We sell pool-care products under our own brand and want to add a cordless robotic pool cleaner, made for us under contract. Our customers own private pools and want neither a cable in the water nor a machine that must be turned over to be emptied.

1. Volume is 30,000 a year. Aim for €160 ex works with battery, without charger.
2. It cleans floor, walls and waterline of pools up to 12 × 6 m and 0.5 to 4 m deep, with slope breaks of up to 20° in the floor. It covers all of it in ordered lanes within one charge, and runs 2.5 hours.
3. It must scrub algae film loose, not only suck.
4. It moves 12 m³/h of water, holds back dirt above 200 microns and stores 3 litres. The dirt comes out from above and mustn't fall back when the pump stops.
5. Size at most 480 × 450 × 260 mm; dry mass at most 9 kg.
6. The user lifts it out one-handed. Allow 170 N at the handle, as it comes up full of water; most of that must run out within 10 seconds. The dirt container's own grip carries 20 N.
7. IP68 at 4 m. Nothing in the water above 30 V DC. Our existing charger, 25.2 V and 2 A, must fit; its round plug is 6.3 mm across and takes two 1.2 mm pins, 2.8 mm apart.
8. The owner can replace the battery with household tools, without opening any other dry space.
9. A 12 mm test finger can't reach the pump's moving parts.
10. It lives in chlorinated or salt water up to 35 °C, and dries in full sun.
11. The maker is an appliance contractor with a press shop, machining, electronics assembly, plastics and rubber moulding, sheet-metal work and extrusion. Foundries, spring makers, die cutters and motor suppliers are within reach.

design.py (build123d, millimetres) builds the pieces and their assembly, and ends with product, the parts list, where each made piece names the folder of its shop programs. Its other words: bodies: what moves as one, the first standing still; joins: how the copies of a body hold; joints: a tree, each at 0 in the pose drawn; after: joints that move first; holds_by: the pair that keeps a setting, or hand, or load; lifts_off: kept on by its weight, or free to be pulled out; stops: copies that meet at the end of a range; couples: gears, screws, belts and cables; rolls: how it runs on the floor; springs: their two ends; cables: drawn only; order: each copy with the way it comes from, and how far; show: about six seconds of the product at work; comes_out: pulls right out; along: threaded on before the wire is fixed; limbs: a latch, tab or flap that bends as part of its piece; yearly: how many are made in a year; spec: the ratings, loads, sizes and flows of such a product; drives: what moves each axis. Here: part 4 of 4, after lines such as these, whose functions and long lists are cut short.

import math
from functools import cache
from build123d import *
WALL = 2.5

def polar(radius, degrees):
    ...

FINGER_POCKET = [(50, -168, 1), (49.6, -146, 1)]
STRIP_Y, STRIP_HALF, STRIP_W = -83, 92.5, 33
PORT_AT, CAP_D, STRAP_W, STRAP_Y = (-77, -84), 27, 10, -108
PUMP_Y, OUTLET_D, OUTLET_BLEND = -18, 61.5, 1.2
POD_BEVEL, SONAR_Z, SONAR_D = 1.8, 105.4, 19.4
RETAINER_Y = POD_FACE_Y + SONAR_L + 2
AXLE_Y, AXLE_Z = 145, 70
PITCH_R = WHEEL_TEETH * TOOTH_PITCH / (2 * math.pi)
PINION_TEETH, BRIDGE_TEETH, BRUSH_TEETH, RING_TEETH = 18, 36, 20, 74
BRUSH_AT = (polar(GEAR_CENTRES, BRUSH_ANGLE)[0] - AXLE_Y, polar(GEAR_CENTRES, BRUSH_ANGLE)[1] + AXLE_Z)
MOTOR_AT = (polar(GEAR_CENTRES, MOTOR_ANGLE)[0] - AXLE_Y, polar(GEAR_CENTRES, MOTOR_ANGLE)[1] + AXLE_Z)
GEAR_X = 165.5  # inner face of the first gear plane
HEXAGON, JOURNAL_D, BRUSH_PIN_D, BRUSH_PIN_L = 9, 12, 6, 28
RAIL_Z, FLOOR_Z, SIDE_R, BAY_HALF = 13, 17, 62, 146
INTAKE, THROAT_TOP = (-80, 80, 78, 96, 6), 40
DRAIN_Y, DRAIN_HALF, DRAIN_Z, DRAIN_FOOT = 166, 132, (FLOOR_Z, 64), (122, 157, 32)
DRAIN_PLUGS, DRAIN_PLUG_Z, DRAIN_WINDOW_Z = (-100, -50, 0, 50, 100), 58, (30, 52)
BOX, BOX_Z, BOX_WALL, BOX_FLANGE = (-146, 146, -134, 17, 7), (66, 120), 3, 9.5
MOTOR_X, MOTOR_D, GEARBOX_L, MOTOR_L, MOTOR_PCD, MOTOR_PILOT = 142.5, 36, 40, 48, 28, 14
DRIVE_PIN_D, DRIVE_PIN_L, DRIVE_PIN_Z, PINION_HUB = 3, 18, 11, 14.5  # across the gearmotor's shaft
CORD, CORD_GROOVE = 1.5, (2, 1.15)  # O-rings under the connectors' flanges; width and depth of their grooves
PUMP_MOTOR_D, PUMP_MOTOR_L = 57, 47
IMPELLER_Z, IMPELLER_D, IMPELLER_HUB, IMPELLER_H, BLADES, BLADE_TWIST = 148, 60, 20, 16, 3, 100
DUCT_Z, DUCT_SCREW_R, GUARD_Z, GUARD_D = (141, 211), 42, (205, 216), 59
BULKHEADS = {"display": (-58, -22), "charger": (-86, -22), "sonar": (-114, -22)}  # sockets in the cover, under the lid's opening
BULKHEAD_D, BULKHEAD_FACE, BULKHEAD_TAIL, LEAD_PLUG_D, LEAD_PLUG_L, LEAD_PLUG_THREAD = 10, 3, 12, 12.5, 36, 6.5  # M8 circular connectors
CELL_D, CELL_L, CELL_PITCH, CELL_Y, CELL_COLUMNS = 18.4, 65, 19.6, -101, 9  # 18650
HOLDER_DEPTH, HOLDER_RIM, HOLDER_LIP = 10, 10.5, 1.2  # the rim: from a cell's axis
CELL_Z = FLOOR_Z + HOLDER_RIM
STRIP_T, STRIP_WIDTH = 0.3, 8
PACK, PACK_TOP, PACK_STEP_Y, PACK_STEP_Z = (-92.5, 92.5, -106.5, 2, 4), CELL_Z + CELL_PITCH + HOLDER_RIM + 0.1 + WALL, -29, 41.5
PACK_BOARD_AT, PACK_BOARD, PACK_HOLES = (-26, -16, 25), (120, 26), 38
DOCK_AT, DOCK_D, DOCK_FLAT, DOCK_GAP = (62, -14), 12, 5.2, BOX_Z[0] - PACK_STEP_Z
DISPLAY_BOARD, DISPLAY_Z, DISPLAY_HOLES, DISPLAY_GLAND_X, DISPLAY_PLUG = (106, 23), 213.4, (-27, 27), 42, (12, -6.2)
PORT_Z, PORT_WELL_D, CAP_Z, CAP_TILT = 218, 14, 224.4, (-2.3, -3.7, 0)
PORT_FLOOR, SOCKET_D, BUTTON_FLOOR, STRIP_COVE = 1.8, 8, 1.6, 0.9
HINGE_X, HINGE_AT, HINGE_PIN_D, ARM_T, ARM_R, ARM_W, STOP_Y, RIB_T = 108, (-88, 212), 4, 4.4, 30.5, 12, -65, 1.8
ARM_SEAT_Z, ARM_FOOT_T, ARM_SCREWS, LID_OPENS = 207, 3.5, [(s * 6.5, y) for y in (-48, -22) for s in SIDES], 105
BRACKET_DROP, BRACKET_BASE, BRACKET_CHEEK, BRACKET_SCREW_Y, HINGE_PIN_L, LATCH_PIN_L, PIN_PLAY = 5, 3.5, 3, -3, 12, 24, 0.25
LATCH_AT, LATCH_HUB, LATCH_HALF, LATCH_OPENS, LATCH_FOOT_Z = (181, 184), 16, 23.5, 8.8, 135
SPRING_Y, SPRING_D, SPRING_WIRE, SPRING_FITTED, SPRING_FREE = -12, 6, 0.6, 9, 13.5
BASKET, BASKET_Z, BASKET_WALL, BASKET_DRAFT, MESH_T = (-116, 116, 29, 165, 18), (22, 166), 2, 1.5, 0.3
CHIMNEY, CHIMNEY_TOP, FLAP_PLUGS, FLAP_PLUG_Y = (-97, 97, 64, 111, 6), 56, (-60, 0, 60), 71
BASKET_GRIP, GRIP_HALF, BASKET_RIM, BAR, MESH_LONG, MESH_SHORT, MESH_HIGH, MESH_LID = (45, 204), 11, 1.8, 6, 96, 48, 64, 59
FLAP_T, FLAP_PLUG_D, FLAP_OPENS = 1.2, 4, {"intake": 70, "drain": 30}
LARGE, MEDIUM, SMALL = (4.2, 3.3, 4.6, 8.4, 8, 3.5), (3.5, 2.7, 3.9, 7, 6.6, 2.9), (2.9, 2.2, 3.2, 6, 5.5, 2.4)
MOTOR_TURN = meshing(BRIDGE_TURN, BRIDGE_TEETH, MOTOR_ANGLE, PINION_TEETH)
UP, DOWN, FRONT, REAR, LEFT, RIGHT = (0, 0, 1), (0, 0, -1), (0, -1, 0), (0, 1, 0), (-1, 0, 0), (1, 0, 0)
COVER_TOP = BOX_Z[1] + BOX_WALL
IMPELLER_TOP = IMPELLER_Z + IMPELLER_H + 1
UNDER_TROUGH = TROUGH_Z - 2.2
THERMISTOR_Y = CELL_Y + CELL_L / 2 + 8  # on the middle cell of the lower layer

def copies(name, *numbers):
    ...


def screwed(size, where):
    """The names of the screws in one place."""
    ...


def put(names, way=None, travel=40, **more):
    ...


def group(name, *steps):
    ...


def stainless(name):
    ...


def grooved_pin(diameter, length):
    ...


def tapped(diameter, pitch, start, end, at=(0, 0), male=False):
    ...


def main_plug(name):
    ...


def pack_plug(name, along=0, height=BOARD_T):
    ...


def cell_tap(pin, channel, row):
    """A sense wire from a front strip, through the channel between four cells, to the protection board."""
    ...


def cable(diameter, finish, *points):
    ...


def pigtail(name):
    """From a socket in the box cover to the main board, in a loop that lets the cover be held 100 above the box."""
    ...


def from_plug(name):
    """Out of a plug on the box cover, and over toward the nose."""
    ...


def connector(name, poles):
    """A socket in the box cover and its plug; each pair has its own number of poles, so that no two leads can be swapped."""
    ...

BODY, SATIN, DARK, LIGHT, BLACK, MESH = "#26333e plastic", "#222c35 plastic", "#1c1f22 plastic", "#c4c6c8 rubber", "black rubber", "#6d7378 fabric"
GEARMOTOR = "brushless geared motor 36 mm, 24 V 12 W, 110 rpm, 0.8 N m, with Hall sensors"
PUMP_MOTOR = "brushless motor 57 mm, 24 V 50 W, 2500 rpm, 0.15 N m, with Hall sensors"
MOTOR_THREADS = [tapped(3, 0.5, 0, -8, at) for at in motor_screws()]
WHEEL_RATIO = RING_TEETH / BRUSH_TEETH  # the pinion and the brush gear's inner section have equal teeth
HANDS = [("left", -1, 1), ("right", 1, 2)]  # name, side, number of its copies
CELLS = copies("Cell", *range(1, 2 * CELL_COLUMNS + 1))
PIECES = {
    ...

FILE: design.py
    "Gearmotor shaft": {"bought": GEARMOTOR, "material": "stainless steel 316", "finish": "stainless steel", "grams": 20},
    "Pump motor": {"bought": PUMP_MOTOR, "material": "steel", "finish": "steel", "grams": 495, "threads": MOTOR_THREADS},
    "Pump shaft": {"bought": PUMP_MOTOR, "material": "stainless steel 316", "finish": "stainless steel", "grams": 25,
                   "threads": [tapped(4, 0.7, IMPELLER_TOP - BOX_Z[1] - 1, IMPELLER_TOP - BOX_Z[1] + 7.5, male=True)]},
    "Bearing inner ring": {"bought": "BEARING 688"}, "Bearing outer ring": {"bought": "BEARING 688"},
    "Shaft seal": {"bought": "radial shaft seal 8 x 16 x 5, FKM, stainless spring", "material": "rubber FKM", "finish": "brown rubber", "grams": 1.5},
    "Plain bush": {"bought": "flanged plain bush 12 x 14 x 20, flange 20, PET with PTFE, for use under water", "material": "PET", "finish": DARK, "grams": 1.4},
    "Transducer": {"bought": "ultrasonic transducer 200 kHz 12 V, potted, IP68", "material": "ABS", "finish": BODY, "grams": 8},
    "Cell": {"bought": "lithium-ion cell 18650, 3.65 V 2.6 Ah, nickel-plated steel can", "material": "steel", "finish": "#2f7fbf paint", "grams": 46},
    "Battery plug": {"bought": "sealed blind-mate plug, 2 poles, 30 V 15 A, IP68, M12", "material": "PA6",
                     "finish": DARK, "grams": 9, "threads": [tapped(12, 1.5, 0, -10, male=True)]},
    "Battery socket": {"bought": "sealed blind-mate socket, 2 poles, 30 V 15 A, IP68, M12", "material": "PA6",
                       "finish": DARK, "grams": 11, "threads": [tapped(12, 1.5, 0, 10, male=True)]},
    "Charging socket": {"bought": "potted charging socket, 2 gold-plated pins, 30 V 3 A, IP68, M8",
                        "material": "PA6", "finish": DARK, "grams": 4, "threads": [tapped(8, 0.75, -PORT_FLOOR, 2.4, male=True)]},
    "Socket nut": {**stainless("slotted ring nut M8 x 0.75, A4"), "grams": 0.8, "threads": [tapped(8, 0.75, 0, 2.4)]},
    **connector("Display", 5), **connector("Charger", 3), **connector("Sonar", 4), "Bulkhead nut": stainless("ISO4035 M10x0.75"),
    "Bulkhead O-ring": {"bought": f"ORING {BULKHEAD_D}x{CORD}", "material": "rubber EPDM"},
    "Dock O-ring": {"bought": f"ORING {DOCK_D + 1}x{CORD}", "material": "rubber EPDM"},
    "Socket O-ring": {"bought": f"ORING {SOCKET_D}x{CORD}", "material": "rubber EPDM"},
    "Thermistor": {"bought": "film thermistor NTC 10k, with a 120 mm lead and plug", "material": "PET", "finish": "#c98a2b plastic", "grams": 0.5},
    "Switch": {"bought": "tactile switch 6 x 6 x 5, surface mount, 2.6 N", "material": "PA6", "finish": DARK, "grams": 0.25},
    "Gyroscope": {"bought": "gyroscope and accelerometer chip, 3 axes each, 3.3 V, surface mount, 3 x 2.5 x 0.9", "material": "FR4", "finish": DARK, "grams": 0.02},
    "Cable gland": {"bought": "GLAND M12", "finish": DARK}, "Gland nut": stainless("ISO4035 M12x1.5"),
    "Gland ring": {"bought": "flat sealing ring 12 x 16 x 1, EPDM", "material": "rubber EPDM", "finish": BLACK, "grams": 0.1},
    "Brush pin": grooved_pin(BRUSH_PIN_D, BRUSH_PIN_L), "Hinge pin": grooved_pin(HINGE_PIN_D, HINGE_PIN_L), "Latch pin": grooved_pin(HINGE_PIN_D, LATCH_PIN_L),
    "Drive pin": grooved_pin(DRIVE_PIN_D, DRIVE_PIN_L),
    "Impeller washer": stainless("ISO7089 M4"), "Impeller nut": stainless("ISO10511 M4"),
    "Motor screw": stainless("ISO7045 M3x10"),
    "Sealing washer": {**stainless("bonded seal M3, 3.6 x 7.5 x 1, A4 ring with an FKM lip"), "grams": 0.2},  # its lip isn't drawn apart
    "Large screw": stainless("TAPPING 4.2x16"), "Medium screw": stainless("TAPPING 3.5x13"),
    "Small screw": stainless("TAPPING 2.9x9.5"), "Ballast screw": stainless("TAPPING 3.5x19"),
}


def side_bodies(hand, side, n):
    return {f"{hand} front wheel": [f"Wheel-{2 * n - 1}"], f"{hand} rear wheel": [f"Wheel-{2 * n}"], f"{hand} bridge gear": [f"Bridge gear-{n}"],
            f"{hand} motor shaft": [f"{name}-{n}" for name in ("Gearmotor shaft", "Pinion", "Drive pin", "Bearing inner ring")],
            f"{hand} brush": [f"{name}-{n}" for name in ("Brush gear", "Outer plug", "Brush core", "Inner plug")] + [f"{hand.title()} brush sleeve-1"]}


def side_joins(hand, side, n):
    pressed = [("Hinge pin", "Hinge arm"), ("Drive pin", "Gearmotor shaft"),
               ("Bearing inner ring", "Gearmotor shaft"),  # a push fit, so that the motor can be drawn out
               ("Outer plug", "Brush core"), ("Inner plug", "Brush core")]  # push fits: keys carry the torque, and support and bush shut them in
    return [*[[f"{a}-{n}", f"{b}-{n}", "press"] for a, b in pressed], [f"Side cover-{n}", "Chassis-1", "snap"],
            [f"Plain bush-{n}", "Chassis-1", "press"],  # the brush gear shuts it in
            *[[name, "Motor box-1", "press"] for name in (f"Bearing outer ring-{n}", *copies("Shaft seal", 2 * n - 1, 2 * n))],
            [f"Shaft seal-{4 + n}", "Box cover-1", "press"], [f"Float-{n}", "Chassis-1", "press"],
            [f"{hand.title()} brush sleeve-1", f"Brush core-{n}", "press"],  # stretched over the core and its keys, with soapy water
            [f"Long mesh-{n}", "Basket-1", "weld"], [f"Short mesh-{n}", "Basket-1", "weld"]]  # a hot bar sinks the mesh into the frame


def side_joints(hand, side, n):
    axles = {"front wheel": (-AXLE_Y, AXLE_Z), "rear wheel": (AXLE_Y, AXLE_Z), "bridge gear": (-AXLE_Y, AXLE_Z), "motor shaft": MOTOR_AT, "brush": BRUSH_AT}
    return [{"name": f"{hand} {name}", "type": "hinge", "on": "chassis", "moves": f"{hand} {name}", "at": [side * GEAR_X, *at], "axis": RIGHT}
            for name, at in axles.items()]


def side_couples(hand, side, n):
    # Listed from the wheel back to the motor; the power runs the other way
    return [{"follows": f"{hand} brush", "drive": f"{hand} front wheel", "ratio": WHEEL_RATIO, "between": [f"Brush gear-{n}", f"Wheel-{2 * n - 1}"]},
            {"follows": f"{hand} bridge gear", "drive": f"{hand} brush",
             "ratio": -PINION_TEETH / BRIDGE_TEETH, "between": [f"Bridge gear-{n}", f"Brush gear-{n}"]},
            {"follows": f"{hand} motor shaft", "drive": f"{hand} bridge gear",
             "ratio": -BRIDGE_TEETH / PINION_TEETH, "between": [f"Pinion-{n}", f"Bridge gear-{n}"]},
            {"follows": f"{hand} rear wheel", "drive": f"{hand} front wheel", "between": copies("Wheel", 2 * n, 2 * n - 1), "belt": f"Track-{n}"}]


def motor_steps(hand, side, n):
    """The bearing goes in first, and a tube backs its inner ring while the shaft is pushed in; the seals then slide on over the shaft's cone."""
    out, fixings = (side, 0, 0), range(4 * n - 3, 4 * n + 1)
    return [put([f"Bearing outer ring-{n}", f"Bearing inner ring-{n}"], out),
            put([f"Gearmotor-{n}", f"Gearmotor shaft-{n}"], path=[[-side * 41, 0, 0], [0, 0, 60]]),
            put(copies("Sealing washer", *fixings), out), put(copies("Motor screw", *fixings), out),
            put(f"Shaft seal-{2 * n - 1}", out), put(f"Shaft seal-{2 * n}", out), put(f"Pinion-{n}", out), put(f"Drive pin-{n}", (0, *polar(1, MOTOR_TURN)), 22)]


def brush_half(hand, side, n):
    out = (side, 0, 0)
    return group(f"{hand} brush", put(f"Brush core-{n}"), put(f"{hand.title()} brush sleeve-1", out, 150),
                 put(f"Inner plug-{n}", (-side, 0, 0)), put(f"Outer plug-{n}", out))


def running_gear(hand, side, n):
    out, both_axles = (side, 0, 0), (2 * n - 1, 2 * n)
    return [put(f"Plain bush-{n}", out), put(copies("Wheel bush", *both_axles), out), put(f"Bridge gear-{n}", out), put(f"Brush gear-{n}", out, 70),
            put(copies("Wheel", *both_axles), out), put(copies("Wheel disc", *both_axles), out), put(screwed(LARGE, "wheels")[2 * n - 2:2 * n], out),
            put(f"Track-{n}", in_place="wound"),  # an endless loop that is stretched over the wheels from the side
            put(f"Side cover-{n}", out, 60)]


def hinge_group(hand, side, n):
    return group(f"{hand} hinge", put(f"Hinge bracket-{n}"), put(f"Hinge arm-{n}", REAR, 20), put(f"Hinge pin-{n}", RIGHT, 20))


def each_side(listing):
    return [item for hand in HANDS for item in listing(*hand)]


def limb(name, box, root, opens):
    """A rubber piece that bends open about x."""
    return {"name": name, "of": f"{name.capitalize()}-1", "box": box, "at": root, "axis": RIGHT, "range": [0, opens]}


def cleaning(wheels, impeller, seconds):
    return {"move": {"left front wheel": wheels, "right front wheel": wheels, "roll": math.radians(wheels) * PITCH_R,
                     "impeller": impeller, "intake flap": FLAP_OPENS["intake"]}, "seconds": seconds, "steady": True}


def strip_joins():
    """Each strip is spot-welded to the cells that it covers."""
    covered = {"Long cell strip-1": range(1, 7), "Long cell strip-2": range(4, 10), "Long cell strip-3": range(13, 19), "Long cell strip-4": range(10, 16),
               "End cell strip-1": range(1, 4), "End cell strip-2": range(10, 13), "Cross cell strip-1": (7, 8, 9, 16, 17, 18)}
    return [[strip, cell, "weld"] for strip, numbers in covered.items() for cell in copies("Cell", *numbers)]


MOTOR_TAIL, STRIP_BACK = MOTOR_X - GEARBOX_L - MOTOR_L, CELL_Y + CELL_L + STRIP_T
FLAP_LEAF = [[-DRAIN_HALF, 5, -0.5], [DRAIN_HALF, 40, 2]]
LOOP_Z = COVER_TOP + 39  # the leads lie in loops above the motor box, so that the top lifts off with them
CABLES = [
    cable(4, "black rubber", ((-MOTOR_TAIL, *MOTOR_AT), RIGHT), ((-38, -101, 99), (0, 0.7, 0.7)),
          ((-56, -88, 108), LEFT), ((-82, -80, 104), (-1, 0.3, -0.3)), (main_plug("left"), DOWN)),
    cable(4, "black rubber", ((MOTOR_TAIL, *MOTOR_AT), LEFT), ((0, -88, 108), (-1, 0.5, 0.2)), ((-30, -76, 112), LEFT), (main_plug("right"), DOWN)),
    cable(4, "black rubber", ((PUMP_MOTOR_D / 2 - 0.7, PUMP_Y, 108), RIGHT), ((56, PUMP_Y, 110), RIGHT), ((80, -42, 110), FRONT), ((56, -66, 110), LEFT),
          ((-23, -66, 110), LEFT), ((-43, -47, 110), REAR), ((-44, -38, 108), (0, 1, -0.3)), (main_plug("pump"), DOWN)),  # 260 long, to plug in with the cover lifted
    cable(4, "red rubber", ((*DOCK_AT, BOX_Z[0] + 10), UP), ((54, -44, 100), (-0.5, -1, 0)),
          ((20, -61, 102), LEFT), ((-24, -60, 101), LEFT), (main_plug("battery"), DOWN)),  # two cores
    *[pigtail(name) for name in BULKHEADS],
    cable(4.5, "black rubber", *from_plug("display"), ((-56, -92, LOOP_Z), FRONT), ((-6, -132, LOOP_Z), RIGHT), ((DISPLAY_GLAND_X, -101, LOOP_Z), REAR),
          ((DISPLAY_GLAND_X, STRIP_Y, UNDER_TROUGH - 23), UP), ((DISPLAY_GLAND_X, STRIP_Y, UNDER_TROUGH + 7), UP)),

    *[cable(0.8, "white rubber", ((DISPLAY_GLAND_X, STRIP_Y + 0.9 * k, UNDER_TROUGH + 7), UP),
            ((DISPLAY_GLAND_X - 3, STRIP_Y + k - 1, DISPLAY_Z - 1.9), (-1, -0.5, 0)),
            ((DISPLAY_HOLES[1], STRIP_Y + DISPLAY_PLUG[1] + 1.25 * k, DISPLAY_Z - 1.9), LEFT),
            ((DISPLAY_PLUG[0] + 1, STRIP_Y + DISPLAY_PLUG[1] + 1.25 * k, DISPLAY_Z - 1), LEFT)) for k in range(-2, 3)],
    cable(4.5, "black rubber", *from_plug("charger"), ((-86, -88, 147), (0, -1, -0.5)),
          ((-55, -116, 138), RIGHT), ((-20, -96, 138), REAR), ((-42, -76, 142), (-1, -0.1, 0.3)),
          ((-69, -82, 163), (-0.7, -0.1, 1)), ((*PORT_AT, 190), UP), ((*PORT_AT, PORT_Z - 16), UP)),
    cable(4.5, "black rubber", *from_plug("sonar"), ((-113, -72, 163), (0.1, -1, -0.4)), ((-100, -104, 157), (0.6, -1, -0.1)),
          ((-55, -137, 152), (1, -0.4, -0.2)), ((0, -160, 125), DOWN), ((0, -180, SONAR_Z), FRONT), ((0, RETAINER_Y, SONAR_Z), FRONT)),
    cable(2, "black rubber", ((pack_plug("cell minus")[0], STRIP_BACK + 1, CELL_Z), UP),
          ((pack_plug("cell minus")[0], -25, 36), REAR), (pack_plug("cell minus"), DOWN)),
    cable(2, "red rubber", ((pack_plug("cell plus")[0], STRIP_BACK + 1, CELL_Z + CELL_PITCH), DOWN),
          ((pack_plug("cell plus")[0], -25.5, 36), REAR), (pack_plug("cell plus"), DOWN)),
    *[cable(2, finish, ((DOCK_AT[0], DOCK_AT[1] + s * 1.5, PACK_STEP_Z - 10), DOWN), ((DOCK_AT[0] + 8, DOCK_AT[1] + s * 1.5, 21.5 + s * 1.2), RIGHT),
            ((76, DOCK_AT[1], 21.5 + s * 1.2), RIGHT), ((85, -22, 21.5 + s * 1.2), FRONT), ((76, -30, 21.5 + s * 1.2), LEFT), ((62, -27, 24 + s * 1.2), (-1, 0.4, 0.2)),
            ((46, PACK_BOARD_AT[1] + s * 2, 30), LEFT), (tuple(Vector(pack_plug("out", 3, 5)) + (0, s * 2, 0)), LEFT))
      for s, finish in ((-1, "black rubber"), (1, "red rubber"))],  # 100 long, with a plug that goes in before the case comes down
    cable(1, "white rubber", ((6.9, THERMISTOR_Y, CELL_Z + 6.9), REAR), ((CELL_PITCH / 2, CELL_Y + CELL_L - HOLDER_DEPTH, CELL_Z + CELL_PITCH / 2), REAR),
          ((CELL_PITCH / 2, CELL_Y + CELL_L, CELL_Z + CELL_PITCH / 2), REAR), ((3, -30, 37), LEFT), ((-39, -26, 37), LEFT), (pack_plug("thermistor"), DOWN)),
    cell_tap(1, -2.5, 0), cell_tap(3, 2.5, 0), cell_tap(5, -0.5, 1),
    cable(0.8, "white rubber", ((-22, STRIP_BACK + 0.4, CELL_Z), UP), ((-29, -30, 33), (-1, 1, 0)), (pack_plug("taps", -2), DOWN)),
    cable(0.8, "white rubber", ((-21, STRIP_BACK + 0.4, CELL_Z + CELL_PITCH), DOWN), ((-26, -31, 36), (-1, 1, -0.5)), (pack_plug("taps", 2), DOWN)),
]

ORDER = [
    group("pump", put("Box cover-1"), put("Shaft seal-5", UP), put("Shaft seal-6", UP), put(["Pump motor-1", "Pump shaft-1"], DOWN, 70),
          put(copies("Sealing washer", 9, 10, 11, 12), UP), put(copies("Motor screw", 9, 10, 11, 12), UP),
          put(copies("Bulkhead O-ring", 1, 2, 3), UP), put([f"{name.title()} bulkhead-1" for name in BULKHEADS], UP), put(copies("Bulkhead nut", 1, 2, 3), DOWN),
          put("Impeller-1", UP), put("Impeller washer-1", UP), put("Impeller nut-1", UP),
          put("Pump duct-1", UP), put(screwed(MEDIUM, "duct"), UP), put("Outlet guard-1", UP), put("Outlet seal-1", UP)),
    group("main board", put("Main board-1"), put("Gyroscope-1", UP)),
    group("motor unit", put("Motor box-1"), *each_side(motor_steps), put("Dock O-ring-1", DOWN), put("Battery socket-1", DOWN),
          put("Gland nut-2", UP, 60), put("@main board", UP, 60), put(screwed(SMALL, "main board"), UP, 60),
          put("Box gasket-1", UP), put("@pump", UP, 70), put(screwed(MEDIUM, "box cover"), UP)),
    group("battery cover", put("Battery case-1"), put("Dock O-ring-2", UP), put("Battery plug-1", UP), put("Gland nut-3", DOWN)),
    group("cells", put("Cell holder-1"), put(CELLS, REAR, 20), put("Thermistor-1", REAR, 60), put("Cell holder-2", REAR, 20),
          put([*copies("Long cell strip", 1, 4), "Cross cell strip-1"], FRONT, 20),
          put([*copies("Long cell strip", 2, 3), *copies("End cell strip", 1, 2)], REAR, 12)),
    group("battery", put("Battery tray-1"), put("@cells", UP), put("Protection board-1", UP), put(screwed(SMALL, "protection board"), UP), put("@battery cover", UP, 60)),
    *[brush_half(*hand) for hand in HANDS],
    group("brush", put("Centre support-1"), put("Brush pin-1", RIGHT), put("@left brush", LEFT), put("@right brush", RIGHT)),
    group("drain", put("Drain frame-1"), put("Drain flap-1", REAR, 50)),
    group("basket lid", put("Basket lid-1"), put("Lid mesh-1", DOWN)),
    group("basket", put("Basket-1"), put("Intake flap-1", UP, 130),
          put("Long mesh-1", path=[[0, 4, 0], [0, 0, 150]]), put("Long mesh-2", path=[[0, -4, 0], [0, 0, 150]]),
          put("Short mesh-1", path=[[4, 0, 0], [0, 0, 150]]), put("Short mesh-2", path=[[-4, 0, 0], [0, 0, 150]]), put("@basket lid", UP)),
    group("display", put("Display board-1"), put("Switch-1", UP)),
    group("strip", put("Control strip-1"), put("Button-1", UP), put("Socket O-ring-1", DOWN), put("Charging socket-1", DOWN),
          put("Socket nut-1", UP), put("@display", DOWN), put(screwed(SMALL, "display board"), DOWN)),
    *[hinge_group(*hand) for hand in HANDS],
    group("deck", put("Deck-1"), put("Gland ring-1", DOWN), put("Cable gland-1", DOWN), put("Gland nut-1", UP), put("Strip gasket-1", UP),
          put("@strip", UP), put(screwed(MEDIUM, "strip"), DOWN), put(copies("Sealing washer", 13, 14), DOWN), put(screwed(SMALL, "strip"), DOWN),
          put("Charging cap-1", UP),
          put("@left hinge", DOWN, 60), put("@right hinge", DOWN, 60), put(screwed(SMALL, "hinges"), DOWN),
          put("Handle liner-1", path=[[0, 5, 0], [0, 0, -150]]), put(screwed(MEDIUM, "liner"), DOWN)),
    group("latch", put("Latch bracket-1"), put("Latch spring-1", UP), put("Latch-1", REAR), put("Latch pin-1", RIGHT)),
    group("lid", put("Lid-1"), put("@latch", path=[[0, -3, -25], [0, -30, -30]]), put(screwed(SMALL, "latch"), DOWN)),
    group("top", put("Shell-1"), put("@deck", FRONT, 60), put(screwed(LARGE, "deck"), DOWN),
          put("@lid", path=[[0, 4, 0], [0, 0, 90]]), put(screwed(SMALL, "arms"), DOWN)),
    put("Chassis-1"), put("Sensor pod-1", FRONT), put("Transducer-1", REAR), put("Sensor retainer-1", REAR), put(screwed(SMALL, "sensor"), REAR),
    put("@drain", UP, 130), put(screwed(MEDIUM, "drain"), UP, 120),
    put(copies("Ballast bar", 1, 2), UP, 120), put(copies("Ballast screw", 1, 2, 3, 4), UP, 120),
    put("Scraper-1", DOWN), put("Scraper clamp-1", DOWN), put(screwed(MEDIUM, "scraper"), DOWN),
    put("@motor unit", UP, 110), put(screwed(LARGE, "motor box"), DOWN, 60),
    put(copies("Float", 1, 2), UP, 70), put("@battery", DOWN, 70), put(screwed(MEDIUM, "battery"), DOWN),
    put("@brush", DOWN, 100), put(screwed(MEDIUM, "support"), DOWN), *each_side(running_gear),
    put("@basket", UP, 140), put([f"{name.title()} plug-1" for name in BULKHEADS], UP),  # the top hangs over the chassis on its leads' slack
    put("@top", UP, 170), put(screwed(LARGE, "shell"), DOWN, 150),
]

product = {
    "name": "Cordless tracked pool cleaner",
    "yearly": 30000,
    "pieces": PIECES,
    "bodies": {
        "chassis": ["Chassis-1"],
        **{name: members for hand in HANDS for name, members in side_bodies(*hand).items()},
        "impeller": ["Pump shaft-1", "Impeller-1", "Impeller washer-1", "Impeller nut-1"],
        "lid": ["Lid-1", *copies("Hinge arm", 1, 2), *copies("Hinge pin", 1, 2), "Latch bracket-1",
                "Latch spring-1", *screwed(SMALL, "arms"), *screwed(SMALL, "latch")],
        "latch": ["Latch-1", "Latch pin-1"],
        "basket": ["Basket-1", "Basket lid-1", "Intake flap-1", "Lid mesh-1", *[name for mesh in ("Long", "Short") for name in copies(f"{mesh} mesh", 1, 2)]],
    },
    "joins": [*each_side(side_joins), *strip_joins(), ["Brush pin-1", "Centre support-1", "press"],
              ["Outlet guard-1", "Pump duct-1", "weld"], ["Latch pin-1", "Latch-1", "press"],
              ["Outlet seal-1", "Outlet guard-1", "glue"], ["Thermistor-1", CELLS[CELL_COLUMNS // 2], "glue"],
              *[[holder, "Battery tray-1", "glue"] for holder in copies("Cell holder", 1, 2)],  # a bead of silicone
              ["Battery case-1", "Battery tray-1", "glue"], ["Switch-1", "Display board-1", "solder"], ["Gyroscope-1", "Main board-1", "solder"],
              ["Button-1", "Control strip-1", "overmould"], ["Charging cap-1", "Deck-1", "snap"],
              ["Lid mesh-1", "Basket lid-1", "weld"], ["Basket lid-1", "Basket-1", "snap"], ["Intake flap-1", "Basket-1", "snap"], ["Drain flap-1", "Drain frame-1", "snap"]],
    "joints": [
        *each_side(side_joints),
        {"name": "impeller", "type": "hinge", "on": "chassis", "moves": "impeller", "at": [0, PUMP_Y, IMPELLER_Z], "axis": DOWN},
        {"name": "lid", "type": "hinge", "on": "chassis", "moves": "lid", "at": [0, *HINGE_AT],
         "axis": RIGHT, "range": [0, LID_OPENS], "after": {"latch": LATCH_OPENS}, "holds_by": "hand"},
        {"name": "latch", "type": "hinge", "on": "lid", "moves": "latch", "at": [0, *LATCH_AT], "axis": RIGHT, "range": [0, LATCH_OPENS]},
        {"name": "basket", "type": "slide", "on": "chassis", "moves": "basket", "at": [0, INTAKE[2], BASKET_Z[0]], "axis": UP,
         "range": [0, 185], "after": {"latch": LATCH_OPENS, "lid": LID_OPENS}, "comes_out": True, "lifts_off": True},
    ],
    "stops": [{"joint": "lid", "at": 0, "between": ["Lid-1", "Shell-1"]}, {"joint": "lid", "at": LID_OPENS, "between": ["Hinge arm-1", "Deck-1"]},
              {"joint": "latch", "at": 0, "between": ["Latch-1", "Lid-1"]}, {"joint": "latch", "at": LATCH_OPENS, "between": ["Latch-1", "Lid-1"]},
              {"joint": "basket", "at": 0, "between": ["Basket-1", "Chassis-1"]}],
    "couples": each_side(side_couples),
    "rolls": {"along": FRONT, "wheels": []},  # it runs on its tracks, and no wheel touches the floor
    "limbs": [limb("intake flap", FLAP_LEAF, [0, FLAP_PLUG_Y + 5, CHIMNEY_TOP + FLAP_T / 2], FLAP_OPENS["intake"]),
              limb("drain flap", FLAP_LEAF, [0, DRAIN_Y + WALL + FLAP_T / 2, DRAIN_PLUG_Z - 5], FLAP_OPENS["drain"]),
              limb("charging cap", [[-15, -19, -4], [15, 15, 7]], [PORT_AT[0], PORT_AT[1] - 19, CAP_Z + 5.4], 100)],
    "springs": [{"copy": "Latch spring-1", "from": ["lid", [0, LATCH_AT[0] + SPRING_Y, LATCH_AT[1] - BRACKET_DROP]],
                 "to": ["latch", [0, LATCH_AT[0] + SPRING_Y, LATCH_AT[1] - BRACKET_DROP + SPRING_FITTED]]}],
    "drives": [*[{"joint": f"{hand} front wheel", "by": [f"Gearmotor-{n}", f"Gearmotor shaft-{n}"], "rated": 2.4, "peak": 4.8, "speed": 178}
                 for hand, _, n in HANDS],
               {"joint": "impeller", "by": ["Pump motor-1", "Pump shaft-1"], "rated": 0.15, "peak": 0.29, "speed": 15000}],
    # Supply: 18 cells, 6 in series by 3, 21.9 V and 7.8 Ah, through the protection board (10 A fuse) and the blind-mate plug to the main board.
    # That board has a controller of its own, which sets up the cell monitor, balances the cells and reads the thermistor on them.
    # Rails on the main board: battery, 18 to 25.2 V, 8 A peak; 3.3 V, 0.6 A, from a step-down converter.
    # Each gearmotor (0.7 A, limited to 1.6 A) and the pump motor (2.4 A, limited to 4.7 A) has its own three-phase driver and an eight-core lead for phases and Hall sensors.
    # The display lead carries 3.3 V, the serial line and the button, which wakes and stops the drives.
    # The charging lead takes 25.2 V, 2 A through a fuse and a diode.
    # Out of the water the pump runs light, and the controller stops all drives.
    # The transducer hangs on a screened pair from the main board's pulse stage and echo amplifier.
    # The gyroscope is on the main board's 3.3 V rail, and gives the controller the heading.
    # These three leads end in keyed M8 plugs on the box cover, so the top comes off without opening the box.
    "cables": CABLES,
    "order": ORDER,
    "show": [
        cleaning(300, 1800, 1.8), cleaning(60, 3240, 1.4),
        {"move": {"latch": LATCH_OPENS, "intake flap": 0}, "seconds": 0.4},
        {"move": {"lid": LID_OPENS}, "seconds": 1.2}, {"move": {"basket": 150}, "seconds": 1.2}],
    "spec": {"size": [430, 400, 230], "grams": 7510, "volts": 21.9, "watts": 100, "ip": 68, "run_hours": 2.5,
             "loads": [{"in": "Motor box-1", "bar": 0.4}, {"in": "Battery case-1", "bar": 0.4},
                       *[{"joint": f"{hand} front wheel", "newton_metres": 2.4} for hand, _, _ in HANDS],  # 4 m of water; rated torque
                       *[{"on": "Handle liner-1", "newtons": 170, "way": way, "at": [0, FINGER_POCKET[0][1], 207]} for way in (UP, FRONT)],  # lifted out full of water
                       {"on": "Basket lid-1", "newtons": 20, "way": DOWN, "at": [0, (BASKET[2] + BASKET[3]) / 2, BASKET_GRIP[1]]}],
             "flows": [{"of": "water", "bar": 0.1, "in": [0, (INTAKE[2] + INTAKE[3]) / 2, FLOOR_Z + 3],
                        "out": [0, PUMP_Y, GUARD_Z[1] + 2], "open": {"intake flap": FLAP_OPENS["intake"]}, "bore": 5}]},
}
